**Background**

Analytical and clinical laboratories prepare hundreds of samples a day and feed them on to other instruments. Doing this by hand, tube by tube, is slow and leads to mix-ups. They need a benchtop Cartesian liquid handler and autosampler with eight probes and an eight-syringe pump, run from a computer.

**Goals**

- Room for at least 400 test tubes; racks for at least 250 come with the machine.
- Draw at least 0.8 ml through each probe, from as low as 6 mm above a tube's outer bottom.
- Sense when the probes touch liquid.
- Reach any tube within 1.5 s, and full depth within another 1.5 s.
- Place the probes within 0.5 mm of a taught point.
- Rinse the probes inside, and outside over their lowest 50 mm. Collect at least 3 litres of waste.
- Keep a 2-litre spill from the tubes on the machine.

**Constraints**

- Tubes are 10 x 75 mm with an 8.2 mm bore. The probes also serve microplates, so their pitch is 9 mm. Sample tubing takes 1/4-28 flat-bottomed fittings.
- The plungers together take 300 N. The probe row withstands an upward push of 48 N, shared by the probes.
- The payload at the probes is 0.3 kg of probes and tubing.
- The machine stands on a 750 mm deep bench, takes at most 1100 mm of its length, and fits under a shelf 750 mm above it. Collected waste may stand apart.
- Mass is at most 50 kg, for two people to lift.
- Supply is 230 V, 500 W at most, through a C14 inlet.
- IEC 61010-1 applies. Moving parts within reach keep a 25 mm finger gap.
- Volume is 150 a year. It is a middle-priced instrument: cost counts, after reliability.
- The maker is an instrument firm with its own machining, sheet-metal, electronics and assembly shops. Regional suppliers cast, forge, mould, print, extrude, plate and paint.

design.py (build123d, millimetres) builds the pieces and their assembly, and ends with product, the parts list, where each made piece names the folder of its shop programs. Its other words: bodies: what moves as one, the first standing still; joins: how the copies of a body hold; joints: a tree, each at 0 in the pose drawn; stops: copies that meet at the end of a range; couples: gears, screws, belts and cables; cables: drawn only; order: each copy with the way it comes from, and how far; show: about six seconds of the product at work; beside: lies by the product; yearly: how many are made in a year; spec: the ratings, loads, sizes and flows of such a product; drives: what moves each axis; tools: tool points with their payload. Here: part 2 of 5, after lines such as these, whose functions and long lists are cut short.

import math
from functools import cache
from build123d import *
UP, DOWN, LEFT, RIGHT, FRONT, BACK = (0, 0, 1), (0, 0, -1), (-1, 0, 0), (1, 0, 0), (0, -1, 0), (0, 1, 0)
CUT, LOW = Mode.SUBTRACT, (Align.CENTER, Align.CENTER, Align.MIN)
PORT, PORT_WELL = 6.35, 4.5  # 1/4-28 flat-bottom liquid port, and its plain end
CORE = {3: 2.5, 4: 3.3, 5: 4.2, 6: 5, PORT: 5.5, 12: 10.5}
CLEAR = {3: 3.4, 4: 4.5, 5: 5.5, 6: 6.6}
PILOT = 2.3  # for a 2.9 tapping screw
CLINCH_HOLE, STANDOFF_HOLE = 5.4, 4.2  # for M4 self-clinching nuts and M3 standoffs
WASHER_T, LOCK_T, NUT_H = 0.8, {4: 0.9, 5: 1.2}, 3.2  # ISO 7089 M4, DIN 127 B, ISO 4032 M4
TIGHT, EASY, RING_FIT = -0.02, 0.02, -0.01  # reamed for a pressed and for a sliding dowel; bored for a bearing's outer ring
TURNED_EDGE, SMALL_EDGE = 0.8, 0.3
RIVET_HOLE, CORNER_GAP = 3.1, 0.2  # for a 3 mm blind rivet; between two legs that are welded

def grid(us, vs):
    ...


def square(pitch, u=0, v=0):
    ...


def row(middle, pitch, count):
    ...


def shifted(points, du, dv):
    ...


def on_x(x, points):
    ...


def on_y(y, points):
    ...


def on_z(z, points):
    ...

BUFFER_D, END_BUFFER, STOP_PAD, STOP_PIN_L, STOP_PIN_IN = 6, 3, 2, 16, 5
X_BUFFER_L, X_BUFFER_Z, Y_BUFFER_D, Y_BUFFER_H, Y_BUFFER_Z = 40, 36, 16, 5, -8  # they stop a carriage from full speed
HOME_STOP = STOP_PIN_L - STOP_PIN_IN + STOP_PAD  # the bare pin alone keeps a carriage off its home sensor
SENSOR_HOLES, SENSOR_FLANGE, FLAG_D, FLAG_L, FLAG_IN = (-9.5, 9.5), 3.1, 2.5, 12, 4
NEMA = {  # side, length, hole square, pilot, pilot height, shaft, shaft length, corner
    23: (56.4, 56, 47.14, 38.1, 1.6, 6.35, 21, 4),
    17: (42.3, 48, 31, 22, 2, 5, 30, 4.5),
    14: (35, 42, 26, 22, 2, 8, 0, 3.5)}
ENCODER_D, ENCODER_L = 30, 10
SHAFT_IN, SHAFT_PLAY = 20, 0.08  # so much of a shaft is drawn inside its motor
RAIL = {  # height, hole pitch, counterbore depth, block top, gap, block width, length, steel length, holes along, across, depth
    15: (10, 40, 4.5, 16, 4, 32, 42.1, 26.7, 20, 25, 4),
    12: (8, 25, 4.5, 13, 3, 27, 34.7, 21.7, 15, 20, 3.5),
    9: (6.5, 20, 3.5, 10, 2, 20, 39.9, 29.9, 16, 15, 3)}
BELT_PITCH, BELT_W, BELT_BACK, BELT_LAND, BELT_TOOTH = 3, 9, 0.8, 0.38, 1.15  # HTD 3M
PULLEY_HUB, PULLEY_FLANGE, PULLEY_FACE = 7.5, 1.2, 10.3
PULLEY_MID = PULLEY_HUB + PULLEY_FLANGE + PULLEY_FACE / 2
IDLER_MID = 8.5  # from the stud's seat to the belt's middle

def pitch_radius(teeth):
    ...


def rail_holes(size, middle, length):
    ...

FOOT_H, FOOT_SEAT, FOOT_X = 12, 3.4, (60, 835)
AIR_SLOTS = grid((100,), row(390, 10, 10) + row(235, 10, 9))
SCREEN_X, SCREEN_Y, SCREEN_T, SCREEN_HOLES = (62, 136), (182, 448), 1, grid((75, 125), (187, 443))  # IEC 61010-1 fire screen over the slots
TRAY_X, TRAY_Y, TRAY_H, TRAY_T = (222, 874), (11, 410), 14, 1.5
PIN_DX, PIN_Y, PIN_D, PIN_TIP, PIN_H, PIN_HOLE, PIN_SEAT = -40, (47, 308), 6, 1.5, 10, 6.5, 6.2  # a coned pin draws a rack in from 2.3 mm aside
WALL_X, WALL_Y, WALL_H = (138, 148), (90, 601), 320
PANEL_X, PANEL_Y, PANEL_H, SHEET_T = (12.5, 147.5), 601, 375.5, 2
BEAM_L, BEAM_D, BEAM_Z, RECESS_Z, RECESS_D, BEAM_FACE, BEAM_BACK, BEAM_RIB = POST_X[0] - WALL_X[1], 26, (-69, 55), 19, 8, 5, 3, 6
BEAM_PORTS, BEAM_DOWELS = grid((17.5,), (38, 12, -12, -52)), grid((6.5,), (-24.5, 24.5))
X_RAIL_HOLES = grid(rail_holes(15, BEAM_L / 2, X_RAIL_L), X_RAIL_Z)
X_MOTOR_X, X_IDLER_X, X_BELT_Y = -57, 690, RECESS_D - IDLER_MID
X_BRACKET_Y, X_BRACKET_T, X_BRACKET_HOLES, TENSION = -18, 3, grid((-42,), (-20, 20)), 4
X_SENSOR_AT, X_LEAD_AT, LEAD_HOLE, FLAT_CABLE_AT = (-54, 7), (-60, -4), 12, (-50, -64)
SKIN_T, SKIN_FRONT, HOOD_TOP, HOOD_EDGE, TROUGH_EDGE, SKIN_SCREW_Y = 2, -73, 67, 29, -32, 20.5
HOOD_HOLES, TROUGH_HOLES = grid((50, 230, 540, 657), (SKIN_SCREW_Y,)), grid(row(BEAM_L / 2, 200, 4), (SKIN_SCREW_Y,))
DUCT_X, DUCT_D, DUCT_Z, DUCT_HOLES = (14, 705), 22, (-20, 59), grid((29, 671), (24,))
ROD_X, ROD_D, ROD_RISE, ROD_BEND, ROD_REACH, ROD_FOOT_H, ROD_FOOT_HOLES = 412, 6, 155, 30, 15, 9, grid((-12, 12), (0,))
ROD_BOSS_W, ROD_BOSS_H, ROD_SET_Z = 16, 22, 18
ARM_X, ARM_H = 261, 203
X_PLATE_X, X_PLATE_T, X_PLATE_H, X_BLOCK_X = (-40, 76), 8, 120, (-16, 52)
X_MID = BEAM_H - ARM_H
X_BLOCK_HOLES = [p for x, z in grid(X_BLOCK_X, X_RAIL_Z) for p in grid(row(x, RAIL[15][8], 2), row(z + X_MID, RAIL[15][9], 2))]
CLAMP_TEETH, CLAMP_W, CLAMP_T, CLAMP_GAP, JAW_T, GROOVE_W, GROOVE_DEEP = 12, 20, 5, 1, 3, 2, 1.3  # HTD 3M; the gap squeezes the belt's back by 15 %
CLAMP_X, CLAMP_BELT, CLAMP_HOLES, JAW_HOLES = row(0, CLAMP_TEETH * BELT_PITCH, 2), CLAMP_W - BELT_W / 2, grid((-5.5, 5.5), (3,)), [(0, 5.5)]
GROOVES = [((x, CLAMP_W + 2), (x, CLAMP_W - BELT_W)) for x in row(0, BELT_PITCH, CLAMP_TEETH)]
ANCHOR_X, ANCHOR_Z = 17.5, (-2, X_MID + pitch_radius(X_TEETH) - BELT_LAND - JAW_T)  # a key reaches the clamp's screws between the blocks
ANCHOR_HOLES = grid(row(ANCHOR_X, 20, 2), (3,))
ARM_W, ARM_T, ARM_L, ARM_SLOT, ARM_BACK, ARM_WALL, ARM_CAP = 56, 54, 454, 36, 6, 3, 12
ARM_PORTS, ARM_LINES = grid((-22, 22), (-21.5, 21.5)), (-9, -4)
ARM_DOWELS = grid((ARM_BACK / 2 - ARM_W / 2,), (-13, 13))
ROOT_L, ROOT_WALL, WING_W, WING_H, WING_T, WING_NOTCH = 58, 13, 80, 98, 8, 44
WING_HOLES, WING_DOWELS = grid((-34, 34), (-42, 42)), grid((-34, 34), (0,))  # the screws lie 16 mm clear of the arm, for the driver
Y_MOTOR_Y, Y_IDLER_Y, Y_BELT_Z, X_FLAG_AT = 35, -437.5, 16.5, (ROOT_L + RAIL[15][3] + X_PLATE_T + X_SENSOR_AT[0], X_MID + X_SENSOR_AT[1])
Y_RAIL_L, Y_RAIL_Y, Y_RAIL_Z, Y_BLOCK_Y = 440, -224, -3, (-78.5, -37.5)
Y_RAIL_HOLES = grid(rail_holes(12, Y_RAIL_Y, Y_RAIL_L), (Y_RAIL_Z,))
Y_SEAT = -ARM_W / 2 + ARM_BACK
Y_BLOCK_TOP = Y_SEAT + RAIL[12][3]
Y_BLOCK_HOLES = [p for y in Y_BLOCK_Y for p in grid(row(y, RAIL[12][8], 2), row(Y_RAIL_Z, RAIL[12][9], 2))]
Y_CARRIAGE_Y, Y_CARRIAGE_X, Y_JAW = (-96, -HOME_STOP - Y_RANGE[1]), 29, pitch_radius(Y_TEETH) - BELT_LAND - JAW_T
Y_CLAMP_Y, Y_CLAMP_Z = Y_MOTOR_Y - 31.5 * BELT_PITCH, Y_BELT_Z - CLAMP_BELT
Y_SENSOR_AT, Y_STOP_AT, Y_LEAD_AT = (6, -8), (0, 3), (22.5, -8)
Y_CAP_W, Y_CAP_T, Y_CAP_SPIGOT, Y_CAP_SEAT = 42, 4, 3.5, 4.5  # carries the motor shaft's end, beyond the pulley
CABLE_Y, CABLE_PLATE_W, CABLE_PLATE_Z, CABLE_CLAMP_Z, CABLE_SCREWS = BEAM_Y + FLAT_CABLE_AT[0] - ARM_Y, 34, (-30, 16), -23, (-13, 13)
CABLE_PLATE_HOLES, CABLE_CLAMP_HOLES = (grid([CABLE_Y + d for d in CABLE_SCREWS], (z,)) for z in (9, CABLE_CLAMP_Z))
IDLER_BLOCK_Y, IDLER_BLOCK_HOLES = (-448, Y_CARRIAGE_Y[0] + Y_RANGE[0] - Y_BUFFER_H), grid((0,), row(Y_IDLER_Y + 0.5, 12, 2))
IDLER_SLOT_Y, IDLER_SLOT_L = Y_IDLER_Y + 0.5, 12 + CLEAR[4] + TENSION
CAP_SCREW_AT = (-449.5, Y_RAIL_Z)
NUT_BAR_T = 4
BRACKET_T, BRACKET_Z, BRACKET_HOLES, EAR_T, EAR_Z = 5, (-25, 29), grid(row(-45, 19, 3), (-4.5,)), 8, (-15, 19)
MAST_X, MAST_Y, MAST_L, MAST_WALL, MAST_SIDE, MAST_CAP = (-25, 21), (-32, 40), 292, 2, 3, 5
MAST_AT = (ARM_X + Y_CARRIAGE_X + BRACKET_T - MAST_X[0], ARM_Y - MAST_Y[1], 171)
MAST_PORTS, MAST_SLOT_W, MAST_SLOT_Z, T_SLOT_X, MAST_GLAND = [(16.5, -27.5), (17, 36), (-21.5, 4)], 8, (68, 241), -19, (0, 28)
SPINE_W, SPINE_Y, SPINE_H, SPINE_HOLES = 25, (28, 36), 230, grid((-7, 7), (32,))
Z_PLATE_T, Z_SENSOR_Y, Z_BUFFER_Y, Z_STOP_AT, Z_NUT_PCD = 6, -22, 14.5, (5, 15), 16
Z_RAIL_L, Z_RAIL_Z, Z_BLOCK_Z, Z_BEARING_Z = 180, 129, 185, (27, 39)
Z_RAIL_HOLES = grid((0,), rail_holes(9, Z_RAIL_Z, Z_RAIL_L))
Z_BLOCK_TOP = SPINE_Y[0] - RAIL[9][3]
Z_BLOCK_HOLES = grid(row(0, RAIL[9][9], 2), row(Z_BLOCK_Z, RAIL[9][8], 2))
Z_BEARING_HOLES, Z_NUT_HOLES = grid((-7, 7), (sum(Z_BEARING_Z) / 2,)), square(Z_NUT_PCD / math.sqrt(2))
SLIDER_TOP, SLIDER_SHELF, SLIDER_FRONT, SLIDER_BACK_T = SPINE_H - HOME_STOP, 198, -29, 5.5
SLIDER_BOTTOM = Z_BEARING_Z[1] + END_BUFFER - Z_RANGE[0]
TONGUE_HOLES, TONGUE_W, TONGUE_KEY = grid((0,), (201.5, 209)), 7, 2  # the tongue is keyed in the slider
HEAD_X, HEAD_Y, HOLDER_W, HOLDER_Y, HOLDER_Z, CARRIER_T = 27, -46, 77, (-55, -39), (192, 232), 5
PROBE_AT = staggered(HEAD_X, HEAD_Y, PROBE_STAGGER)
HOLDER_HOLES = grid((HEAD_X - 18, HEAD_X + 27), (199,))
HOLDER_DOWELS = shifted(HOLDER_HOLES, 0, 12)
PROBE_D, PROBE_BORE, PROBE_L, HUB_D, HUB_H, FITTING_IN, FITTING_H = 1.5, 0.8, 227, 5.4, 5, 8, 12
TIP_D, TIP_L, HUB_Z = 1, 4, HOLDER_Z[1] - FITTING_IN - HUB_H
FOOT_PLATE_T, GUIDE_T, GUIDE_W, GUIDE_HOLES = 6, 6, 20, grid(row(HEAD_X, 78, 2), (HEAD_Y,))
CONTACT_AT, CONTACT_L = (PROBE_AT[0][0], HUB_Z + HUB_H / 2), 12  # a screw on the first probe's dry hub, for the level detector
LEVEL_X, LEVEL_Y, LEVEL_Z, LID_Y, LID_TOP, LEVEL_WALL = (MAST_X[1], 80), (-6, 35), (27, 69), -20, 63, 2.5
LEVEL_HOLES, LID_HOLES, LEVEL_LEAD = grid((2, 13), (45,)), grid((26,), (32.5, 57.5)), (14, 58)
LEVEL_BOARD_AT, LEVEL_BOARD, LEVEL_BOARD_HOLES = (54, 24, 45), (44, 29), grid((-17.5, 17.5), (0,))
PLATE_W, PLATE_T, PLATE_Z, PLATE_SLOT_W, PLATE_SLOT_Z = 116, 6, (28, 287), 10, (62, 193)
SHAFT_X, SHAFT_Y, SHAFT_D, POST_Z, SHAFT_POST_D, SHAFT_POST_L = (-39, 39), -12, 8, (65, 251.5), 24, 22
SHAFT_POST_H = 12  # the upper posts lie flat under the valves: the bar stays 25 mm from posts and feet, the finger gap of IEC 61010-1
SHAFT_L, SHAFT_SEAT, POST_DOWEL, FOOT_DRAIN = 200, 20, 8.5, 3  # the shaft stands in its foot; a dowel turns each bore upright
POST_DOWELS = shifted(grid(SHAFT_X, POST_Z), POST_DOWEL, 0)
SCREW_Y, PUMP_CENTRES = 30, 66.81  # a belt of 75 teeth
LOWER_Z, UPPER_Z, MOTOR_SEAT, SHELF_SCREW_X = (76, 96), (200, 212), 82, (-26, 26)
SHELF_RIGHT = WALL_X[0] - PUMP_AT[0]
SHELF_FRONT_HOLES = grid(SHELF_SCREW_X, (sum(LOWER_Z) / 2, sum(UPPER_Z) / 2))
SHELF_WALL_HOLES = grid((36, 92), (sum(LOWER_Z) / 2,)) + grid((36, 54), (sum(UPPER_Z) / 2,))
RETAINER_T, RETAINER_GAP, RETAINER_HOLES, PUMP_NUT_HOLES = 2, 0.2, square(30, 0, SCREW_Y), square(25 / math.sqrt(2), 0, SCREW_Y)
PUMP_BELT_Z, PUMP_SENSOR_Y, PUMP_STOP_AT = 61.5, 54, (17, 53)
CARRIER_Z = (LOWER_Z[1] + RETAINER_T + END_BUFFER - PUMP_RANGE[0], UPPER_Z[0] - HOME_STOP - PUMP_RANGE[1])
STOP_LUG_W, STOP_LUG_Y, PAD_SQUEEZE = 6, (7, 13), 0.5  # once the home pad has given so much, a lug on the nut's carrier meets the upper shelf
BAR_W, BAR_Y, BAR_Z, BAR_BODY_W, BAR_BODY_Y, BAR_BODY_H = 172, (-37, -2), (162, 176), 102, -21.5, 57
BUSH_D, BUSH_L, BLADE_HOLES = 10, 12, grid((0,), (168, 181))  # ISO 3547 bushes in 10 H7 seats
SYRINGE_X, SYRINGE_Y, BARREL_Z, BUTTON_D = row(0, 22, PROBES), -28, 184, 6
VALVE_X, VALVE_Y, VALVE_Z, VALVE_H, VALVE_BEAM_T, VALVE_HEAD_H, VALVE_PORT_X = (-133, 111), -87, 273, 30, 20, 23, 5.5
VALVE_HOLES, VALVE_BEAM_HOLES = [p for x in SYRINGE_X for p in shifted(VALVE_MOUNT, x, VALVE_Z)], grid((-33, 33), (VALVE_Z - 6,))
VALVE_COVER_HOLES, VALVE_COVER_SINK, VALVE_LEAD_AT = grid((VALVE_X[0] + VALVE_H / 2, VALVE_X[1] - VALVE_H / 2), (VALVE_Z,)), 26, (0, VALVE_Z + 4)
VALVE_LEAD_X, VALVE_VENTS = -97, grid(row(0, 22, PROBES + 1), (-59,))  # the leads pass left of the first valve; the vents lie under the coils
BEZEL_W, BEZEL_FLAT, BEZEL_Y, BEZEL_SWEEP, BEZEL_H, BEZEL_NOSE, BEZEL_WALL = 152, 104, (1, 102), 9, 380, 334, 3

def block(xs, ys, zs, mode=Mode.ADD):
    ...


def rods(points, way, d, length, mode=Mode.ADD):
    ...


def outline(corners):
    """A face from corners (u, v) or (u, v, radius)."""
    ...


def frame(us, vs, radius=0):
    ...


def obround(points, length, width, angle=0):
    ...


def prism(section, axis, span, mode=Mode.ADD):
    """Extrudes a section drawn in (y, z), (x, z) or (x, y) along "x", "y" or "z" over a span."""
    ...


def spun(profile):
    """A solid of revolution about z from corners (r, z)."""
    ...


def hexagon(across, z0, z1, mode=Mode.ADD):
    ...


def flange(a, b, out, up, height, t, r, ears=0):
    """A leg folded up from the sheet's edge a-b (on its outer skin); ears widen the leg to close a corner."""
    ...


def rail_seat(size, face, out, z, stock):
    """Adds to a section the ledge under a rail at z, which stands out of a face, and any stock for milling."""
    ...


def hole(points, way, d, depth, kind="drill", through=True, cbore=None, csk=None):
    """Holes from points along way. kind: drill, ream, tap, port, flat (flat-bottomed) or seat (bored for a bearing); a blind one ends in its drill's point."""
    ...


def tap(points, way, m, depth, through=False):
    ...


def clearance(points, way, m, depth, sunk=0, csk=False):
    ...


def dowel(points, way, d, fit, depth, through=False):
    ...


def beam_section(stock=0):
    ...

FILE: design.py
def make_beam():
    with BuildPart() as part:
        prism(beam_section(), "x", (0, BEAM_L))
        for x, way in ((0, RIGHT), (BEAM_L, LEFT)):
            tap(on_x(x, BEAM_PORTS), way, 6, 17, True)
            dowel(on_x(x, BEAM_DOWELS), way, 5, TIGHT, 9)
        tap(on_y(0, X_RAIL_HOLES), BACK, 3, BEAM_FACE, True)
        tap([(X_IDLER_X, RECESS_D, 0)], BACK, 5, BEAM_FACE, True)
        tap(on_z(BEAM_Z[1], HOOD_HOLES), DOWN, 3, 5, True)
        tap(on_z(BEAM_Z[1], shifted(ROD_FOOT_HOLES, ROD_X, SKIN_SCREW_Y)), DOWN, 4, 5, True)
        tap(on_z(BEAM_Z[0], TROUGH_HOLES), UP, 3, 5, True)
        tap(on_y(BEAM_D, DUCT_HOLES), FRONT, 4, BEAM_RIB, True)
    return part.part


def hood_section():
    y, top, seat, t = SKIN_FRONT, HOOD_TOP, BEAM_Z[1], SKIN_T
    return outline([(y, HOOD_EDGE, 0.5), (y + t, HOOD_EDGE, 0.5), (y + 3, 47.5, 40), (y + 9.5, top - t, 0.5), (-14, top - t, 0.5), (-14, 60.5, 0.5), (-4, 60.5, 0.5), (-4, 62, 0.5),
                    (13, 62, 0.5), (13, seat, 0.5), (BEAM_D, seat, 0.5), (BEAM_D, seat + t, 0.5), (15, seat + t, 0.5), (15, 64, 0.5), (-6, 64, 0.5), (-6, 62.5, 0.5), (-12, 62.5, 0.5),
                    (-12, top, 0.5), (y + 8, top, 1.5), (y + 1, 48, 42)])


def make_beam_hood():
    with BuildPart() as part:
        prism(hood_section(), "x", (1, BEAM_L - 1))
        clearance(on_z(BEAM_Z[1] + SKIN_T, HOOD_HOLES), DOWN, 3, SKIN_T)
        clearance(on_z(BEAM_Z[1] + SKIN_T, shifted(ROD_FOOT_HOLES, ROD_X, SKIN_SCREW_Y)), DOWN, 4, SKIN_T)
    return part.part


def trough_section():
    y, floor, t = SKIN_FRONT, BEAM_Z[0], SKIN_T
    return outline([(y, TROUGH_EDGE, 0.5), (y, -48, 42), (y + 2.5, floor - t, 3), (BEAM_D, floor - t, 0.5), (BEAM_D, floor, 0.5), (y + 4.3, floor, 1), (y + t, -48, 40), (y + t, TROUGH_EDGE, 0.5)])


def make_beam_trough():
    with BuildPart() as part:
        prism(trough_section(), "x", (1, BEAM_L - 1))
        clearance(on_z(BEAM_Z[0] - SKIN_T, TROUGH_HOLES), UP, 3, SKIN_T)
    return part.part


def duct_section():
    (low, high), back, t = DUCT_Z, BEAM_D + DUCT_D, SKIN_T
    return outline([(BEAM_D, low), (back, low, 3), (back, high, 3), (BEAM_D + 0.5, high), (BEAM_D + 0.5, high - t), (back - t, high - t, 1), (back - t, 31, 1), (BEAM_D, 31), (BEAM_D, 29),
                    (back - t, 29, 1), (back - t, low + t, 1), (BEAM_D, low + t)])


def make_rear_duct():
    with BuildPart() as part:
        prism(duct_section(), "x", DUCT_X)
        clearance(on_y(BEAM_D + DUCT_D, DUCT_HOLES), FRONT, 4, SKIN_T)
    return part.part


def make_rod_foot():
    with BuildPart() as part:
        prism(frame((-18, 18), (-5, 5), 1), "z", (0, ROD_FOOT_H))
        block(row(0, ROD_BOSS_W, 2), (-5, 5), (ROD_FOOT_H, ROD_BOSS_H))
        hole([(0, 0, ROD_BOSS_H)], DOWN, ROD_D + 0.1, ROD_BOSS_H)
        tap([(ROD_BOSS_W / 2, 0, ROD_SET_Z)], LEFT, 4, ROD_BOSS_W / 2 - 2, True)
        clearance(on_z(ROD_FOOT_H, ROD_FOOT_HOLES), DOWN, 4, ROD_FOOT_H)
    return part.part


def make_cable_rod():
    with BuildPart() as part:
        with BuildLine():
            FilletPolyline((0, 0, 0), (0, 0, ROD_RISE + ROD_BEND), (0, -ROD_BEND - ROD_REACH, ROD_RISE + ROD_BEND), radius=ROD_BEND)
        with BuildSketch():
            Circle(ROD_D / 2)
        sweep()
    return part.part


def make_x_motor_bracket():
    t, face, inner = X_BRACKET_T, X_BRACKET_Y + X_BRACKET_T, WALL_X[0] - WALL_X[1]
    span = (X_BRACKET_Y, face)
    with BuildPart() as part:
        prism(outline([(X_MOTOR_X - 33, -33, 3), (inner - 2 * t, -33), (inner - 2 * t, 33), (X_MOTOR_X - 33, 33, 3)]), "y", span)
        flange((inner - 2 * t, face, -33), (inner - 2 * t, face, 33), RIGHT, FRONT, 36, t, t)
        prism(obround([(X_MOTOR_X, 0)], NEMA[23][3] + 0.4 + TENSION, NEMA[23][3] + 0.4), "y", span, CUT)
        prism(obround(square(NEMA[23][2], X_MOTOR_X), CLEAR[4] + TENSION, CLEAR[4]), "y", span, CUT)
        clearance(on_x(inner, X_BRACKET_HOLES), LEFT, 5, t)
    return part.part


def make_x_plate():
    with BuildPart() as part:
        prism(frame(X_PLATE_X, row(X_MID, X_PLATE_H, 2), 2), "y", (0, X_PLATE_T))
        clearance(on_y(0, X_BLOCK_HOLES + ANCHOR_HOLES), BACK, 3, X_PLATE_T, sunk=3.3)
        tap(on_y(0, WING_HOLES), BACK, 5, X_PLATE_T, True)
        dowel(on_y(0, WING_DOWELS), BACK, 4, TIGHT, X_PLATE_T, True)
    return part.part


def make_belt_anchor():
    low, high = ANCHOR_Z
    with BuildPart() as part:
        prism(frame([ANCHOR_X + x for x in CLAMP_X], (X_PLATE_T, X_PLATE_T + CLAMP_W), 1), "z", ANCHOR_Z)
        tap(on_z(high, shifted(CLAMP_HOLES + JAW_HOLES, ANCHOR_X, X_PLATE_T)), DOWN, 3, high - low, True)
        tap(on_y(X_PLATE_T, ANCHOR_HOLES), BACK, 3, 6.5)
    return part.part


def make_belt_jaw():
    """Its grooves take six teeth of each end of a belt."""
    with BuildPart() as part:
        prism(frame(CLAMP_X, (0, CLAMP_W)), "z", (0, JAW_T))
        prism(obround([(x, (y0 + y1) / 2) for (x, y0), (_, y1) in GROOVES], math.dist(*GROOVES[0]) + GROOVE_W, GROOVE_W, 90), "z", (JAW_T - GROOVE_DEEP, JAW_T), CUT)
        clearance(on_z(JAW_T, CLAMP_HOLES), DOWN, 3, JAW_T)
        clearance(on_z(JAW_T, JAW_HOLES), DOWN, 3, JAW_T, csk=True)
    return part.part


def make_belt_clamp():
    """It is screwed down on the jaw, and its nose keeps the belt's teeth in the grooves."""
    with BuildPart() as part:
        prism(frame(CLAMP_X, (0, CLAMP_W), 1), "z", (0, CLAMP_T))
        block(CLAMP_X, (CLAMP_W - BELT_W - 0.5, CLAMP_W), (0, CLAMP_GAP), CUT)
        clearance(on_z(0, CLAMP_HOLES), UP, 3, CLAMP_T)
    return part.part


# ================================================================ Y axis
def arm_section(stock=0):
    w, h, s, lip = ARM_W / 2, ARM_T / 2, ARM_SLOT / 2, 17.5
    lines = [p for x in ARM_LINES[::-1] for p in ((x + 0.6, h), (x, h - 0.6), (x - 0.6, h))]
    with BuildSketch() as section:
        add(outline([(-w, -h, 1.5), (w, -h, 1.5), (w, -s, 0.5), (lip, -s, 0.5), (lip, ARM_WALL - h, 1), (-lip, ARM_WALL - h, 1), (-lip, -lip, 0.5), (Y_SEAT, -lip, 0.5), (Y_SEAT, lip, 0.5),
                     (-lip, lip, 0.5), (-lip, h - ARM_WALL, 1), (lip, h - ARM_WALL, 1), (lip, s, 0.5), (w, s, 0.5), (w, h, 1.5), *lines, (-w, h, 1.5)]))
        rail_seat(12, Y_SEAT, 1, Y_RAIL_Z, stock)
        with Locations(*ARM_PORTS):
            Circle(CORE[4] / 2, mode=CUT)
    return section.sketch


def make_arm():
    with BuildPart() as part:
        prism(arm_section(), "y", (-ARM_L, 0))
        tap(on_y(0, ARM_PORTS), FRONT, 4, 13.5, True)
        dowel(on_y(0, ARM_DOWELS), FRONT, 3, EASY, 6)
        tap(on_x(-ARM_W / 2, Y_RAIL_HOLES), RIGHT, 3, ARM_BACK, True)
        clearance(on_x(-ARM_W / 2, [CAP_SCREW_AT]), RIGHT, 3, ARM_BACK)
        prism(obround([(0, IDLER_SLOT_Y)], IDLER_SLOT_L, CLEAR[4], 90), "z", (-ARM_T / 2, ARM_WALL - ARM_T / 2), CUT)  # to tension the belt
    return part.part


def make_arm_root():
    w, h, motor, wing = ARM_W / 2, ARM_T / 2, NEMA[17], (ROOT_L - WING_T, ROOT_L)
    with BuildPart() as part:
        prism(frame((-w, w), (-h, h), 1.5), "y", (0, wing[0]))
        prism(frame(row(0, WING_W, 2), row(0, WING_H, 2), 1.5), "y", wing)
        block((-w, w), (ROOT_WALL, wing[0]), (-h, 0), CUT)
        for span in ((-WING_H, 0), (h, WING_H)):
            block(row(0, WING_NOTCH, 2), wing, span, CUT)
        prism(frame((-11, 11), row(Y_BELT_Z, 14, 2), 4.5), "y", (0, Y_MOTOR_Y - 4), CUT)  # belt tunnel
        hole([(0, Y_MOTOR_Y, h)], DOWN, motor[3] + EASY, h + 0.5, "seat", csk=motor[3] + 1)  # lines up the motor and the bearing cap
        clearance(on_z(h, square(motor[2], 0, Y_MOTOR_Y)), DOWN, 3, h)
        clearance(on_y(ROOT_L, ARM_PORTS), FRONT, 4, ROOT_L, sunk=ROOT_L - 8)
        dowel(on_y(0, ARM_DOWELS), BACK, 3, TIGHT, 5)
        clearance(on_y(ROOT_L, WING_HOLES), FRONT, 5, WING_T)
        dowel(on_y(ROOT_L, WING_DOWELS), FRONT, 4, EASY, WING_T, True)
        tap([(Y_SENSOR_AT[0] + d, 0, Y_SENSOR_AT[1]) for d in SENSOR_HOLES], BACK, 3, 6)
        hole(on_y(0, [Y_LEAD_AT]), BACK, 7, ROOT_WALL, csk=7.8)
        dowel(on_y(0, [Y_STOP_AT]), BACK, BUFFER_D, TIGHT, STOP_PIN_IN)
        dowel(on_x(-w, [X_FLAG_AT]), RIGHT, FLAG_D, TIGHT, FLAG_IN)
        tap(on_x(w, CABLE_PLATE_HOLES), LEFT, 3, 7)
    return part.part


def make_y_bearing_cap():
    with BuildPart() as part:
        prism(frame(row(0, Y_CAP_W, 2), row(0, Y_CAP_W, 2), 3), "z", (0, Y_CAP_T))
        rods([(0, 0, 0)], DOWN, NEMA[17][3] - EASY, Y_CAP_SPIGOT)
        hole([(0, 0, -Y_CAP_SPIGOT)], UP, 13 + EASY, Y_CAP_SEAT, "seat", False, csk=13.8)  # slides over the 695 bearing, which floats in it
        hole([(0, 0, Y_CAP_SEAT - Y_CAP_SPIGOT)], UP, 10.5, Y_CAP_T + Y_CAP_SPIGOT - Y_CAP_SEAT)
        clearance(on_z(0, square(NEMA[17][2])), UP, 3, Y_CAP_T)
    return part.part


def make_cable_plate():
    """The flat cables are clamped to it, short of their plug."""
    with BuildPart() as part:
        prism(frame(row(CABLE_Y, CABLE_PLATE_W, 2), CABLE_PLATE_Z, 2), "x", (0, SHEET_T))
        clearance(on_x(0, CABLE_PLATE_HOLES), RIGHT, 3, SHEET_T)
        tap(on_x(SHEET_T, CABLE_CLAMP_HOLES), LEFT, 3, SHEET_T, True)
    return part.part


def make_arm_cap():
    w, h = ARM_W / 2, ARM_T / 2
    with BuildPart() as part:
        loft([Plane.XZ.offset(y) * frame((inset - w, w - inset), (inset - h, h - inset), 1.5) for y, inset in ((0, 0), (3, 0), (ARM_CAP, 9))], ruled=True)
        prism(frame((-15, 15), (-15, 15), 3), "y", (3 - ARM_CAP, 0), CUT)
        block((w - 3, w), (0, 30), row(0, ARM_SLOT - 0.6, 2))  # closes the end of the slot
        block((Y_SEAT, Y_SEAT + 7), (0, 9), row(CAP_SCREW_AT[1], 10, 2))
        hole([(Y_SEAT, ARM_L + CAP_SCREW_AT[0], CAP_SCREW_AT[1])], RIGHT, PILOT, 7)
    return part.part


def make_idler_block():
    floor, top = ARM_WALL - ARM_T / 2, Y_BELT_Z - IDLER_MID
    with BuildPart() as part:
        prism(frame((-10, 10), IDLER_BLOCK_Y, 1), "z", (floor, top))
        tap([(0, Y_IDLER_Y, top)], DOWN, 5, 7.5)
        tap(on_z(floor, IDLER_BLOCK_HOLES), UP, 4, 7.5)
    return part.part


def make_y_carriage():
    top = Y_CLAMP_Z + CLAMP_W
    section = outline([(Y_BLOCK_TOP, -17), (Y_CARRIAGE_X, -17), (Y_CARRIAGE_X, Y_CLAMP_Z), (Y_JAW, Y_CLAMP_Z), (Y_JAW, top), (-3.5, top), (-3.5, 11), (Y_BLOCK_TOP, 11)])
    with BuildPart() as part:
        prism(section, "y", Y_CARRIAGE_Y)
        for x, points in ((Y_CARRIAGE_X, [p for p in Y_BLOCK_HOLES if p[1] < 0]), (Y_JAW, [p for p in Y_BLOCK_HOLES if p[1] > 0])):
            clearance(on_x(x, points), LEFT, 3, x - Y_BLOCK_TOP, sunk=x - Y_BLOCK_TOP - 5)
        tap(on_x(Y_JAW, shifted(CLAMP_HOLES + JAW_HOLES, Y_CLAMP_Y, Y_CLAMP_Z)), LEFT, 3, 6.5)
        tap(on_x(Y_CARRIAGE_X, BRACKET_HOLES), LEFT, 4, 9.5)
        dowel(on_y(Y_CARRIAGE_Y[1], [Y_SENSOR_AT]), FRONT, FLAG_D, TIGHT, FLAG_IN)
    return part.part


MAST_FACE = MAST_Y[0] - MAST_Y[1]  # the mast's front, seen from the arm's root
EAR_X = Y_CARRIAGE_X + BRACKET_T + T_SLOT_X - MAST_X[0]


def bracket_section():
    x0, x1, front = Y_CARRIAGE_X, Y_CARRIAGE_X + BRACKET_T, MAST_FACE - EAR_T
    return outline([(x0, front, 1), (EAR_X + 6, front, 1), (EAR_X + 6, MAST_FACE, 0.5), (x1, MAST_FACE, 0.4), (x1, -18, 0.5), (x0, -18, 0.5)])


def make_mast_bracket():
    with BuildPart() as part:
        prism(bracket_section(), "z", BRACKET_Z)
        clearance(on_x(Y_CARRIAGE_X + BRACKET_T, BRACKET_HOLES), LEFT, 4, BRACKET_T, csk=True)
        clearance(on_y(MAST_FACE - EAR_T, grid((EAR_X,), EAR_Z)), BACK, 4, EAR_T)
    return part.part


def make_nut_bar():  # it stands on the mast's foot
    with BuildPart() as part:
        prism(frame(row(0, 7.4, 2), (MAST_AT[2] - ARM_H, EAR_Z[1] + 7), 1), "y", (0, NUT_BAR_T))
        tap(on_y(0, grid((0,), EAR_Z)), BACK, 4, NUT_BAR_T, True)
    return part.part


# ================================================================ Z axis
def mast_outline():
    (x0, x1), (y0, y1) = MAST_X, MAST_Y
    return [(x0, y0, 1.5), (x1, y0, 4), (x1, y1, 1.5), (x0, y1, 1.5)]


def mast_section():
    t, front = MAST_WALL, MAST_Y[0]
    (x0, x1), (y0, y1) = (MAST_X[0] + t, MAST_X[1] - MAST_SIDE), (front + t, MAST_Y[1] - t)
    with BuildSketch() as section:
        add(outline(mast_outline()))
        add(outline([(-13.5, y0, 0.5), (13.5, y0, 0.5), (13.5, -24, 1.5), (x1, -24, 0.5), (x1, 32.5, 0.5), (13.5, 32.5, 1.5), (13.5, y1, 0.5), (x0, y1, 0.5),
                     (x0, 8, 0.5), (-18, 8, 1.5), (-18, 0, 1.5), (x0, 0, 0.5), (x0, -23.5, 0.5), (-13.5, -23.5, 1.5)]), mode=CUT)
        add(frame(row(T_SLOT_X, 8, 2), (y0, y0 + 4.7), 0.4), mode=CUT)  # T-slot for the clamp
        add(frame(row(T_SLOT_X, 4.6, 2), (front, y0 + 1)), mode=CUT)
        for x in (-9, 9):
            add(outline([(x - 0.6, front), (x + 0.6, front), (x, front + 0.6)]), mode=CUT)
    return section.sketch


def make_mast():
    with BuildPart() as part:
        prism(mast_section(), "z", (0, MAST_L))
        prism(obround([(0, sum(MAST_SLOT_Z) / 2)], MAST_SLOT_Z[1] - MAST_SLOT_Z[0], MAST_SLOT_W, 90), "y", (MAST_Y[0], MAST_Y[0] + MAST_WALL), CUT)
        tap(on_z(0, MAST_PORTS), UP, 3, 8)
        tap(on_z(MAST_L, MAST_PORTS), DOWN, 3, 8)
        clearance([(MAST_X[0], MAST_PORTS[2][1], SPINE_H + Z_PLATE_T / 2)], RIGHT, 3, 7, csk=True)
        tap(on_x(MAST_X[1], LEVEL_HOLES), LEFT, 3, MAST_SIDE, True)
        hole(on_x(MAST_X[1], [LEVEL_LEAD]), LEFT, LEAD_HOLE, MAST_SIDE)
    return part.part


def make_mast_cap():
    with BuildPart() as part:
        prism(outline(mast_outline()), "z", (0, MAST_CAP))
        clearance(on_z(MAST_CAP, MAST_PORTS), DOWN, 3, MAST_CAP)
        tap(on_z(MAST_CAP, [MAST_GLAND]), DOWN, 12, MAST_CAP, True)
    return part.part


def make_mast_foot():
    (x0, x1), y1, front, rear = MAST_X, MAST_Y[1], HEAD_Y - 13, HEAD_Y + 13
    with BuildPart() as part:
        prism(outline([(HEAD_X - 46, front, 12), (HEAD_X + 46, front, 12), (HEAD_X + 46, rear, 12), (x1, rear, 4), (x1, y1, 1.5), (x0, y1, 1.5), (x0, MAST_Y[0], 1.5), (HEAD_X - 46, MAST_Y[0], 4)]), "z", (-FOOT_PLATE_T, 0))
        hole(on_z(0, PROBE_AT), DOWN, 4, FOOT_PLATE_T)
        tap(on_z(0, GUIDE_HOLES), DOWN, 3, FOOT_PLATE_T, True)
        clearance(on_z(-FOOT_PLATE_T, MAST_PORTS), UP, 3, FOOT_PLATE_T)
        clearance(on_z(-FOOT_PLATE_T, SPINE_HOLES), UP, 4, FOOT_PLATE_T, csk=True)
    return part.part


def make_probe_guide():
    with BuildPart() as part:
        prism(obround([(HEAD_X, HEAD_Y)], 88, GUIDE_W), "z", (0, GUIDE_T))
        hole(on_z(GUIDE_T, PROBE_AT), DOWN, PROBE_D + 0.1, GUIDE_T, csk=4.5)
        clearance(on_z(GUIDE_T, GUIDE_HOLES), DOWN, 3, GUIDE_T)
    return part.part


def make_spine():
    t = SPINE_Y[1] - SPINE_Y[0]
    with BuildPart() as part:
        block(row(0, SPINE_W, 2), SPINE_Y, (0, SPINE_H))
        tap(on_y(SPINE_Y[0], Z_RAIL_HOLES), BACK, 3, t, True)
        clearance(on_y(SPINE_Y[1], Z_BEARING_HOLES), FRONT, 3, t, csk=True)
        tap(on_z(0, SPINE_HOLES), UP, 4, 7.5)
        tap(on_z(SPINE_H, SPINE_HOLES), DOWN, 4, 7.5)
    return part.part


def make_z_motor_plate():
    t = Z_PLATE_T
    with BuildPart() as part:
        half = [(12.5, -27, 1), (12.5, -22.5, 6), (18, -17, 1), (18, 17, 1), (12.5, 22.5, 6), (12.5, 37, 1)]
        prism(outline([(min(x, NEMA[14][0] / 2), y, r) for x, y, r in half] + [(-x, y, r) for x, y, r in half[::-1]]), "z", (0, t))
        rods([(0, 0, 0)], UP, NEMA[14][3] + 0.2, t, CUT)
        clearance(on_z(0, square(NEMA[14][2])), UP, 3, t)
        clearance(on_z(t, SPINE_HOLES), DOWN, 4, t)
        tap([(x, Z_SENSOR_Y, 0) for x in SENSOR_HOLES], UP, 3, t, True)
        dowel(on_z(0, [Z_STOP_AT]), UP, BUFFER_D, TIGHT, t, True)
        tap([(-18, MAST_PORTS[2][1], t / 2)], RIGHT, 3, 8.5, True)
    return part.part

def make_z_bearing_block():
    low, high = Z_BEARING_Z
    with BuildPart() as part:
        prism(frame(row(0, SPINE_W, 2), (-10, SPINE_Y[0]), 1), "z", Z_BEARING_Z)
        hole([(0, 0, high)], DOWN, 11 + RING_FIT, 5, "seat", False, csk=11.8)  # 685 bearing
        hole([(0, 0, high - 5)], DOWN, 9, high - low - 5)
        tap(on_y(SPINE_Y[0], Z_BEARING_HOLES), FRONT, 3, 9)
    return part.part


def make_z_slider():
    back = Z_BLOCK_TOP - SLIDER_BACK_T
    with BuildPart() as part:
        prism(outline([(SLIDER_FRONT, SLIDER_SHELF), (back, SLIDER_SHELF), (back, SLIDER_BOTTOM), (Z_BLOCK_TOP, SLIDER_BOTTOM), (Z_BLOCK_TOP, SLIDER_TOP), (SLIDER_FRONT, SLIDER_TOP)]), "x", row(0, 24, 2))
        block(row(0, TONGUE_W, 2), (SLIDER_FRONT, SLIDER_FRONT + TONGUE_KEY), (SLIDER_SHELF, SLIDER_TOP), CUT)
        hole([(0, 0, SLIDER_TOP)], DOWN, 10.4, SLIDER_TOP - SLIDER_SHELF)
        tap(on_z(SLIDER_TOP, Z_NUT_HOLES), DOWN, 3, 5.5)
        dowel([(0, Z_SENSOR_Y, SLIDER_TOP)], DOWN, FLAG_D, TIGHT, FLAG_IN)
        clearance(on_y(Z_BLOCK_TOP, Z_BLOCK_HOLES), FRONT, 3, SLIDER_BACK_T)
        tap(on_y(SLIDER_FRONT + TONGUE_KEY, TONGUE_HOLES), BACK, 3, 9)
    return part.part


CARRIER_Y = HOLDER_Y[1]


def make_probe_carrier():
    back, tip = CARRIER_Y + CARRIER_T, SLIDER_FRONT + TONGUE_KEY
    with BuildPart() as part:
        prism(frame(row(HEAD_X, HOLDER_W - 1, 2), (HOLDER_Z[0], HOLDER_Z[1] - 4), 1), "y", (CARRIER_Y, back))
        prism(frame(row(0, TONGUE_W - 2 * EASY, 2), (SLIDER_SHELF - 2, SLIDER_TOP + 2), 1), "y", (back, tip))  # tongue
        clearance(on_y(CARRIER_Y, TONGUE_HOLES), BACK, 3, tip - CARRIER_Y, csk=True)
        tap(on_y(CARRIER_Y, HOLDER_HOLES), BACK, 3, CARRIER_T, True)
        dowel(on_y(CARRIER_Y, HOLDER_DOWELS), BACK, 3, TIGHT, CARRIER_T, True)
    return part.part


def make_probe_holder():
    with BuildPart() as part:
        prism(frame(row(HEAD_X, HOLDER_W, 2), HOLDER_Y, 1.5), "z", HOLDER_Z)
        hole(on_z(HOLDER_Z[1], PROBE_AT), DOWN, PORT, FITTING_IN + HUB_H - PORT_WELL, "port", False)
        hole(on_z(HOLDER_Z[0], PROBE_AT), UP, 2.2, HUB_Z - HOLDER_Z[0])
        clearance(on_y(HOLDER_Y[0], HOLDER_HOLES), BACK, 3, HOLDER_Y[1] - HOLDER_Y[0])
        tap(on_y(HOLDER_Y[0], [CONTACT_AT]), BACK, 3, HEAD_Y - HOLDER_Y[0], True)
        dowel(on_y(CARRIER_Y, HOLDER_DOWELS), FRONT, 3, EASY, 5.5)
    return part.part


def make_probe():
    with BuildPart() as part:
        add(spun([(PROBE_BORE / 2, 0), (PROBE_D / 2, 0), (PROBE_D / 2, TIP_L - PROBE_L), (TIP_D / 2, -PROBE_L), (PROBE_BORE / 2, -PROBE_L)]))
    return part.part


def make_probe_hub():
    with BuildPart() as part:
        Cylinder(HUB_D / 2, HUB_H, align=LOW)
        chamfer(part.edges().filter_by(GeomType.CIRCLE), SMALL_EDGE)
        hole([(0, 0, HUB_H)], DOWN, PROBE_D + 0.05, HUB_H)
    return part.part


def make_level_housing():
    (x0, x1), (y0, y1), (z0, z1), t = LEVEL_X, LEVEL_Y, LEVEL_Z, LEVEL_WALL
    seats = on_y(LEVEL_BOARD_AT[1], shifted(LEVEL_BOARD_HOLES, LEVEL_BOARD_AT[0], LEVEL_BOARD_AT[2]))
    with BuildPart() as part:
        prism(outline([(y0, z0), (y1, z0, 3), (y1, z1, 3), (y0, z1, 5)]), "x", LEVEL_X)
        block((x0 + t, x1 - t), (y0 + t, y1 - t), (z0 + t, z1 - t - 1), CUT)
        block((x0 + t, x1 - t), (y0, y0 + t), (z0 + t, LID_TOP - t), CUT)
        rods(on_y(y0, LID_HOLES), BACK, 7, 10.5)
        rods(seats, BACK, 7, y1 - t - LEVEL_BOARD_AT[1])
        hole(on_y(y0, LID_HOLES) + seats, BACK, PILOT, 9, "flat", False)
        clearance(on_x(x0, LEVEL_HOLES), RIGHT, 3, t)
        hole(on_x(x1, LEVEL_HOLES), LEFT, 7, t)  # for the driver
        rods(on_x(x0, [LEVEL_LEAD]), LEFT, LEAD_HOLE - 0.5, MAST_SIDE + 0.3)  # a bush for the lead
        hole(on_x(x0 + t, [LEVEL_LEAD]), LEFT, LEAD_HOLE - 2.5, t + MAST_SIDE + 0.3)  # passes the lead's plug
        hole([(x0 + 16, y0 + 12, z0)], UP, 4, t)
    return part.part


def make_level_lid():
    (x0, x1), y1, z0, t = LEVEL_X, LEVEL_Y[0], LEVEL_Z[0], LEVEL_WALL
    with BuildPart() as part:
        prism(outline([(LID_Y, z0, 3), (y1, z0), (y1, LID_TOP), (LID_Y, LID_TOP, 3)]), "x", LEVEL_X)
        block((x0 + 10, x1 - t), (LID_Y + t, y1), (z0 + t, LID_TOP - t), CUT)
        hole(on_y(LID_Y, LID_HOLES), BACK, CLEAR[3], y1 - LID_Y, cbore=(6.4, 4))
    return part.part


# ================================================================ pump
def make_pump_plate():
    with BuildPart() as part:
        prism(frame(row(0, PLATE_W, 2), PLATE_Z, 2), "y", (0, PLATE_T))
        prism(obround([(0, sum(PLATE_SLOT_Z) / 2)], PLATE_SLOT_Z[1] - PLATE_SLOT_Z[0], PLATE_SLOT_W, 90), "y", (0, PLATE_T), CUT)
        clearance(on_y(0, SHELF_FRONT_HOLES), BACK, 4, PLATE_T, csk=True)
        clearance(on_y(PLATE_T, grid(SHAFT_X, POST_Z)), FRONT, 5, PLATE_T, csk=True)
        dowel(on_y(PLATE_T, POST_DOWELS), FRONT, 3, TIGHT, PLATE_T, True)
        clearance(on_y(PLATE_T, VALVE_BEAM_HOLES), FRONT, 5, PLATE_T)
        hole(on_y(PLATE_T, [VALVE_LEAD_AT]), FRONT, LEAD_HOLE, PLATE_T)
    return part.part


def shaft_post_holes(height, depth, lead_in):
    """For the screw and the set screw, the shaft and the dowel."""
    tap([(0, 0, SHAFT_POST_L)], DOWN, 5, SHAFT_POST_L, True)
    hole([(0, height / 2, -SHAFT_Y)], FRONT, SHAFT_D + 0.1, depth, through=depth == height, csk=SHAFT_D + lead_in)
    dowel([(POST_DOWEL, 0, 0)], UP, 3, EASY, 4.5)


def make_shaft_post():
    with BuildPart() as part:
        prism(frame(row(0, SHAFT_POST_D, 2), row(0, SHAFT_POST_H, 2), 1.5), "z", (0, SHAFT_POST_L))
        shaft_post_holes(SHAFT_POST_H, SHAFT_POST_H, 1)
    return part.part


def make_shaft_foot():
    """The shaft's chamfer stands in the drill's point."""
    with BuildPart() as part:
        Cylinder(SHAFT_POST_D / 2, SHAFT_POST_L, align=LOW)
        chamfer(part.edges().filter_by(GeomType.CIRCLE), TURNED_EDGE)
        hole([(-FOOT_DRAIN, -SHAFT_POST_D / 2, -SHAFT_Y)], BACK, FOOT_DRAIN, 6, through=False)  # drains the seat past the shaft's end
        shaft_post_holes(SHAFT_POST_D, SHAFT_SEAT - 0.3, 2.5)
    return part.part


def pump_shelf(span, rear):
    """A shelf between the pump plate and the tower wall, with the tapped holes for both."""
    z = sum(span) / 2
    prism(outline([(-36, PLATE_T), (44, PLATE_T), (SHELF_RIGHT, 24), (SHELF_RIGHT, rear, 3), (-36, rear, 3)]), "z", span)
    tap([(x, PLATE_T, z) for x in SHELF_SCREW_X], BACK, 4, 11.5)
    tap(on_x(SHELF_RIGHT, [p for p in SHELF_WALL_HOLES if p[1] == z]), LEFT, 4, 11.5)


PUMP_MOTOR_Y = SCREW_Y + PUMP_CENTRES


def make_lower_shelf():
    low, high, seat = LOWER_Z[0], LOWER_Z[1] - RETAINER_GAP, LOWER_Z[1] - 14
    with BuildPart() as part:
        pump_shelf(LOWER_Z, 132)
        block((-BEZEL_W, BEZEL_W), (0, BEZEL_W), (high, LOWER_Z[1]), CUT)  # the retainer bears on the rings, not on the shelf
        prism(outline([(-36, 60), (36, 60, 7), (36, 132), (-36, 132)]), "z", (MOTOR_SEAT, high), CUT)
        prism(obround([(0, PUMP_MOTOR_Y)], NEMA[23][3] + 0.4 + TENSION, NEMA[23][3] + 0.4, 90), "z", LOWER_Z, CUT)
        prism(obround(square(NEMA[23][2], 0, PUMP_MOTOR_Y), 4.8 + TENSION, 4.8, 90), "z", LOWER_Z, CUT)
        hole([(0, SCREW_Y, high)], DOWN, 22, high - seat, "seat", False, csk=23)  # two 608 bearings
        hole([(0, SCREW_Y, seat)], DOWN, 18, seat - low)
        tap(on_z(high, RETAINER_HOLES), DOWN, 3, 7)
    return part.part


def make_upper_shelf():
    low, high = UPPER_Z
    with BuildPart() as part:
        pump_shelf(UPPER_Z, 62)
        hole([(0, SCREW_Y, low)], UP, 19 + RING_FIT, 6, "seat", False, csk=20)  # 626 bearing
        hole([(0, SCREW_Y, low + 6)], UP, 15, high - low - 6)
        tap([(x, PUMP_SENSOR_Y, low) for x in SENSOR_HOLES], UP, 3, 6)
        dowel(on_z(low, [PUMP_STOP_AT]), UP, BUFFER_D, TIGHT, STOP_PIN_IN)
    return part.part


def make_bearing_retainer():
    with BuildPart() as part:
        prism(frame(row(0, 40, 2), row(SCREW_Y, 40, 2), 3), "z", (0, RETAINER_T))
        hole([(0, SCREW_Y, 0)], UP, 18, RETAINER_T)
        clearance(on_z(0, RETAINER_HOLES), UP, 3, RETAINER_T)
    return part.part


SPACER_D, SPACER_H = 12, MOTOR_SEAT - PUMP_BELT_Z - PULLEY_MID


def make_pulley_spacer():
    with BuildPart() as part:
        Cylinder(SPACER_D / 2, SPACER_H, align=LOW)
        chamfer(part.edges().filter_by(GeomType.CIRCLE), SMALL_EDGE)
        hole([(0, 0, SPACER_H)], DOWN, 8.1, SPACER_H)
    return part.part


def make_nut_carrier():
    low, high = CARRIER_Z
    half = PLATE_SLOT_W / 2 - 1
    with BuildPart() as part:
        prism(outline([(-half, BAR_Y[1]), (half, BAR_Y[1]), (half, 13, 5.5), (22, 13, 3), (22, 58, 3), (-22, 58, 3), (-22, 13, 3), (-half, 13, 5.5)]), "z", CARRIER_Z)
        prism(frame(row(0, STOP_LUG_W, 2), STOP_LUG_Y, 1), "z", (high, high + HOME_STOP - PAD_SQUEEZE))  # hard stop
        hole([(0, SCREW_Y, high)], DOWN, 18.2, high - low)
        tap(on_z(high, PUMP_NUT_HOLES), DOWN, 3, 6)
        dowel([(0, PUMP_SENSOR_Y, high)], DOWN, FLAG_D, TIGHT, FLAG_IN)
        tap(on_y(BAR_Y[1], BLADE_HOLES), BACK, 4, 9.5)
    return part.part


def make_plunger_bar():
    low, high = BAR_Z
    with BuildPart() as part:
        prism(frame(row(0, BAR_W, 2), BAR_Y, 2), "z", BAR_Z)
        prism(frame(row(0, BAR_BODY_W, 2), (BAR_BODY_Y, BAR_Y[1]), 2), "z", (high, low + BAR_BODY_H))
        dowel([(x, SHAFT_Y, low + BAR_BODY_H) for x in SHAFT_X], DOWN, BUSH_D, 0, BAR_BODY_H, True)
        hole([(x, SYRINGE_Y, low) for x in SYRINGE_X], UP, BUTTON_D + 0.2, high - low)
        tap([(x, BAR_Y[0], (low + high) / 2) for x in SYRINGE_X], BACK, 3, SYRINGE_Y - BAR_Y[0] - 2, True)
        for y, point in zip((BAR_Y[0], BAR_BODY_Y), BLADE_HOLES):
            clearance(on_y(y, [point]), BACK, 4, BAR_Y[1] - y, sunk=-14 - y)
    return part.part


def valve_outline(wall=0):
    return obround([(sum(VALVE_X) / 2, VALVE_Z)], VALVE_X[1] - VALVE_X[0] - 2 * wall, VALVE_H - 2 * wall)


def make_valve_beam():
    t = VALVE_BEAM_T
    with BuildPart() as part:
        prism(valve_outline(), "y", (-t, 0))
        prism(obround([(VALVE_LEAD_X / 2, VALVE_LEAD_AT[1])], 12 - VALVE_LEAD_X, 8), "y", (-t, 10 - t), CUT)  # for the valves' leads
        hole(on_y(0, [VALVE_LEAD_AT]), FRONT, LEAD_HOLE - 2, t)
        tap(on_y(-t, VALVE_HOLES), BACK, 3, 10)
        tap(on_y(0, VALVE_BEAM_HOLES), FRONT, 5, 11.5)
        tap(on_y(-t, VALVE_COVER_HOLES), BACK, 4, 14.5)
    return part.part


def make_valve_cover():
    rear, wall = -VALVE_BEAM_T, 2.5
    with BuildPart() as part:
        prism(valve_outline(), "y", (VALVE_Y, rear))
        fillet(part.edges().group_by(Axis.Y)[0], 1)
        prism(valve_outline(wall), "y", (VALVE_Y + wall, rear), CUT)
        prism(frame(row(0, 175, 2), (SYRINGE_Y - 6, rear + 5), 3), "z", (VALVE_Z - VALVE_H, VALVE_Z + VALVE_H), CUT)  # ports above, syringes below
        prism(obround(VALVE_VENTS, 38, 6, 90), "z", (VALVE_Z - VALVE_H, VALVE_Z), CUT)
        rods(on_y(VALVE_Y + 1, VALVE_COVER_HOLES), BACK, 13, rear - VALVE_Y - 1)
        hole(on_y(VALVE_Y, VALVE_COVER_HOLES), BACK, 4.8, rear - VALVE_Y, cbore=(8, VALVE_COVER_SINK))
    return part.part


# ================================================================ bought parts
@cache
def make_screw(standard, d, length):
    r, c = d / 2, 0.12 * d
    shank = [(0, -length), (r - c, -length), (r, c - length)]
    key = {2.9: 2, 3: 2.5, 4: 3, 5: 4, 6: 5}[d]
    if standard == "ISO4762":
        big = {3: 5.5, 4: 7, 5: 8.5, 6: 10}[d] / 2
        head = [(r, 0), (big, 0), (big, 0.9 * d), (big - 0.1 * d, d), (0, d)]
    elif standard == "ISO7380":
        head, key = [(r, 0), (0.95 * d, 0), (0.95 * d, 0.08 * d), (0.86 * d, 0.22 * d), (0.45 * d, 0.55 * d), (0, 0.55 * d)], 0.62 * d
    elif standard == "ISO10642":
        head, key = [(r, -0.62 * d), (1.12 * d, 0), (0, 0)], 0.62 * d
    elif standard == "ISO4026":
        head, key = [(r, 0), (0, 0)], r
    elif standard == "TAPPING":
        shank, head = [(0, -length), (0.3, -length), (r, 2.3 - length)], [(r, 0), (2.75, 0), (2.75, 1.4), (1.8, 2.4), (0, 2.4)]
    else:  # low knurled thumb screw, DIN 653
        head, key = [(r, 0), (2 * d, 0), (2 * d, d - 0.9), (2 * d - 0.4, d - 0.5), (0, d - 0.5)], 0
    with BuildPart() as part:
        add(spun(shank + head))
        if key:
            hexagon(key, head[-1][1] - 0.45 * d, head[-1][1], CUT)
    return part.part


@cache
def make_nut(d, across, height):
    with BuildPart() as part:
        hexagon(across, 0, height)
        rods([(0, 0, 0)], UP, d, height, CUT)
    return part.part


@cache
def make_locknut(d, across, height, collar):
    """ISO 10511, with a nylon ring."""
    with BuildPart() as part:
        hexagon(across, 0, height)
        add(spun([(0, height), (0.47 * across, height), (0.4 * across, collar), (0, collar)]))
        rods([(0, 0, 0)], UP, d, collar, CUT)
    return part.part


@cache
def make_clinch_nut():
    return spun([(2, -0.9), (CLINCH_HOLE / 2, -0.9), (CLINCH_HOLE / 2, 0), (3.95, 0), (3.95, 2), (2, 2)])


@cache
def make_clinch_stud(length):
    return spun([(0, 0), (2, 0), (2, length - 0.5), (1.55, length), (0, length)])


def make_rack_pin():
    return spun([(0, 0), (PIN_HOLE / 2, 0), (PIN_HOLE / 2, TRAY_T), (PIN_D / 2, TRAY_T), (PIN_D / 2, TRAY_T + 3.5), (PIN_TIP / 2, TRAY_T + PIN_H), (0, TRAY_T + PIN_H)])


@cache
def make_rivet(grip):
    """A blind rivet as set, with the stump of its mandrel."""
    return spun([(0, 0.4), (1, 0.4), (1, 1.3), (2, 1.05), (3.15, 0.45), (3.15, 0), (1.5, 0), (1.5, -grip), (2.15, -grip), (2.15, -grip - 1.2), (1.3, -grip - 4.2), (0, -grip - 4.2)])


def make_corner_weld(t, r, height):
    """The metal that closes a pan's corner, dressed flush with both bends."""
    def corner(inset):
        section = outline([(inset, inset, r + t - inset), (r + t + 1, inset), (r + t + 1, height + 1), (inset, height + 1)])
        with BuildPart() as solid:
            prism(section, "x", (inset, r + t + 1))
            prism(section, "y", (inset, r + t + 1), Mode.INTERSECT)
        return solid.part

    with BuildPart() as part:
        prism(outline([(0, 0, t), (r + t, 0), (r + t, r + t), (0, r + t)]), "z", (0, height))
        add(corner(0), mode=Mode.INTERSECT)
        add(corner(t), mode=CUT)
        block((t + CORNER_GAP, r + t), (0, t), (r + t, height), CUT)
        block((0, t), (t + CORNER_GAP, r + t), (r + t, height), CUT)
    return part.part


def make_air_screen():
    with BuildPart() as part:
        prism(frame(SCREEN_X, SCREEN_Y, 2), "z", (0, SCREEN_T))
        with Locations((AIR_SLOTS[0][0], sum(SCREEN_Y) / 2, 0)):
            with GridLocations(0, 2, 1, 123):
                Box(62, 1.5, SCREEN_T, align=LOW, mode=CUT)
        rods(on_z(0, SCREEN_HOLES), UP, RIVET_HOLE, SCREEN_T, CUT)
    return part.part


def make_hex_stud(d, stud, across, height, depth):
    """A hexagon with a stud below and a thread above: a standoff or a jack screw."""
    with BuildPart() as part:
        hexagon(across, 0, height)
        add(spun([(0, -stud), (0.38 * d, -stud), (d / 2, 0.12 * d - stud), (d / 2, 0), (0, 0)]))
        rods([(0, 0, height)], DOWN, d, depth, CUT)
    return part.part


LOCK_D = {4: 7.6, 5: 9.2}


@cache
def make_lock_washer(d):
    with BuildPart() as part:
        add(make_ring(d + 0.1, LOCK_D[d], 0, LOCK_T[d]))
        block((0, d), (-0.15, 0.15), (0, LOCK_T[d]), CUT)
    return part.part


@cache
def make_ring(bore, outside, z0, z1):
    """Washer, insert, standoff, bush or bearing ring."""
    return spun([(bore / 2, z0), (outside / 2, z0), (outside / 2, z1), (bore / 2, z1)])


@cache
def make_pin(d, length):
    c = min(0.1 * d, 0.5)
    return spun([(0, 0), (d / 2 - c, 0), (d / 2, c), (d / 2, length - c), (d / 2 - c, length), (0, length)])


@cache
def make_buffer(height, d=BUFFER_D):
    taper = d / 12
    return spun([(0, 0), (0, -height), (d / 2 - taper, -height), (d / 2, 0)])


def make_x_buffer():  # as wide as the carriage plate's edge
    with BuildPart() as part:
        block(row(0, X_PLATE_T, 2), row(0, X_BUFFER_L, 2), (-END_BUFFER, 0))
    return part.part


def make_rubber_foot():
    return spun([(2.65, 0), (2.65, -FOOT_SEAT), (5.5, -FOOT_SEAT), (5.5, -FOOT_H), (10.5, -FOOT_H, 1.2), (12.5, 0)])


def rail_section(size, play=0):
    w, waist, h = size / 2 + play, size * 0.42 + play, RAIL[size][0]
    half = [(w, -play), (w, h * 0.45), (waist, h * 0.58), (waist, h * 0.68), (w, h * 0.8), (w, h + play)]
    return outline(half + [(-y, z) for y, z in half[::-1]])


@cache
def make_rail(size, length):
    with BuildPart() as part:
        prism(rail_section(size), "x", row(0, length, 2))
        with Locations(*[(x, 0, RAIL[size][0]) for x in rail_holes(size, 0, length)]):
            CounterBoreHole(1.75, 3, RAIL[size][2])
    return part.part


def block_holes(size):
    return grid(row(0, RAIL[size][8], 2), row(0, RAIL[size][9], 2))


@cache
def make_rail_block(size):
    top, gap, width, length, steel = RAIL[size][3:8]
    with BuildPart() as part:
        block(row(0, steel, 2), row(0, width, 2), (gap, top))
        block(row(0, length, 2), row(0, width * 0.97, 2), (gap, top - 0.5))
        prism(rail_section(size, 0.04), "x", row(0, length, 2), CUT)
        rods(on_z(top, block_holes(size)), DOWN, 3, RAIL[size][10], CUT)
    return part.part


@cache
def make_motor(size, inside=SHAFT_IN):
    side, length, holes, pilot, pilot_h, shaft, _, corner = NEMA[size]
    with BuildPart() as part:
        block(row(0, side, 2), row(0, side, 2), (-length, 0))
        chamfer(part.edges().filter_by(Axis.Z), corner)
        rods([(0, 0, 0)], UP, pilot, pilot_h)
        rods([(0, 0, pilot_h)], DOWN, shaft + SHAFT_PLAY, pilot_h + inside, CUT)
        if size == 23:
            rods(on_z(0, square(holes)), DOWN, 5.1, 5, CUT)
            for x, y in square(side):
                prism(frame(row(x, side - holes + 9.6, 2), row(y, side - holes + 9.6, 2), 4.8), "z", (-length, -5), CUT)
        else:
            rods(on_z(0, square(holes)), DOWN, 3, 4.5, CUT)
    return part.part


@cache
def make_encoder(shaft=0):
    with BuildPart() as part:
        rods([(0, 0, 0)], DOWN, ENCODER_D, ENCODER_L)
        block((0, ENCODER_D / 2 + 2), (-7, 7), (-ENCODER_L, 0))
        if shaft:
            rods([(0, 0, 0)], DOWN, shaft + 1, ENCODER_L, CUT)
    return part.part


@cache
def make_motor_shaft(size, inside=SHAFT_IN):
    d, length = NEMA[size][5:7]
    with BuildPart() as part:
        add(spun([(0, 0.1 - inside), (d / 2, 0.1 - inside), (d / 2, length - 0.4), (d / 2 - 0.4, length), (0, length)]))
        block((d / 2 - 0.5, d), (-d, d), (4, 21), CUT)
    return part.part


def toothed_wheel(teeth, z0):
    """A toothed rim between two flanges; a groove lies on +x."""
    r, z1 = pitch_radius(teeth) - BELT_LAND - 0.03, z0 + PULLEY_FLANGE + PULLEY_FACE
    corners = [(math.cos(a := 2 * math.pi * k / teeth + u / r) * (r - deep), math.sin(a) * (r - deep)) for k in range(teeth) for u, deep in ((-1, 0), (-0.6, 1.28), (0.6, 1.28), (1, 0))]
    prism(outline(corners), "z", (z0 + PULLEY_FLANGE, z1))
    rods([(0, 0, z0), (0, 0, z1)], UP, round(2 * r + 4), PULLEY_FLANGE)


def hub_diameter(bore):
    return round(bore) + 8


@cache
def make_pulley(teeth, bore):
    with BuildPart() as part:
        rods([(0, 0, 0)], UP, hub_diameter(bore), PULLEY_HUB)
        toothed_wheel(teeth, PULLEY_HUB)
        rods([(0, 0, 0)], UP, bore, 2 * PULLEY_MID, CUT)
        rods([(0, 0, PULLEY_HUB / 2)], RIGHT, 3, hub_diameter(bore), CUT)
    return part.part


@cache
def make_idler(teeth):
    with BuildPart() as part:
        toothed_wheel(teeth, IDLER_MID - PULLEY_FACE / 2 - PULLEY_FLANGE)
        rods([(0, 0, 0)], UP, 8.06, 2 * IDLER_MID, CUT)
        rods([(0, 0, 13.7)], UP, 10.2, 2, CUT)
    return part.part


@cache
def make_idler_stud():
    with BuildPart() as part:
        add(spun([(0, -6), (2.5, -6), (2.5, 0), (5, 0), (5, 2.1), (4, 2.1), (4, 13.75), (5, 13.75), (5, 14.8), (0, 14.8)]))
        hexagon(4, 11, 14.8, CUT)
    return part.part


def belt_lean(n1, n2, centres):
    return math.asin((pitch_radius(n1) - pitch_radius(n2)) / centres)


def belt_teeth(n1, n2, centres):
    a = belt_lean(n1, n2, centres)
    return round((2 * centres * math.cos(a) + pitch_radius(n1) * (math.pi + 2 * a) + pitch_radius(n2) * (math.pi - 2 * a)) / BELT_PITCH)
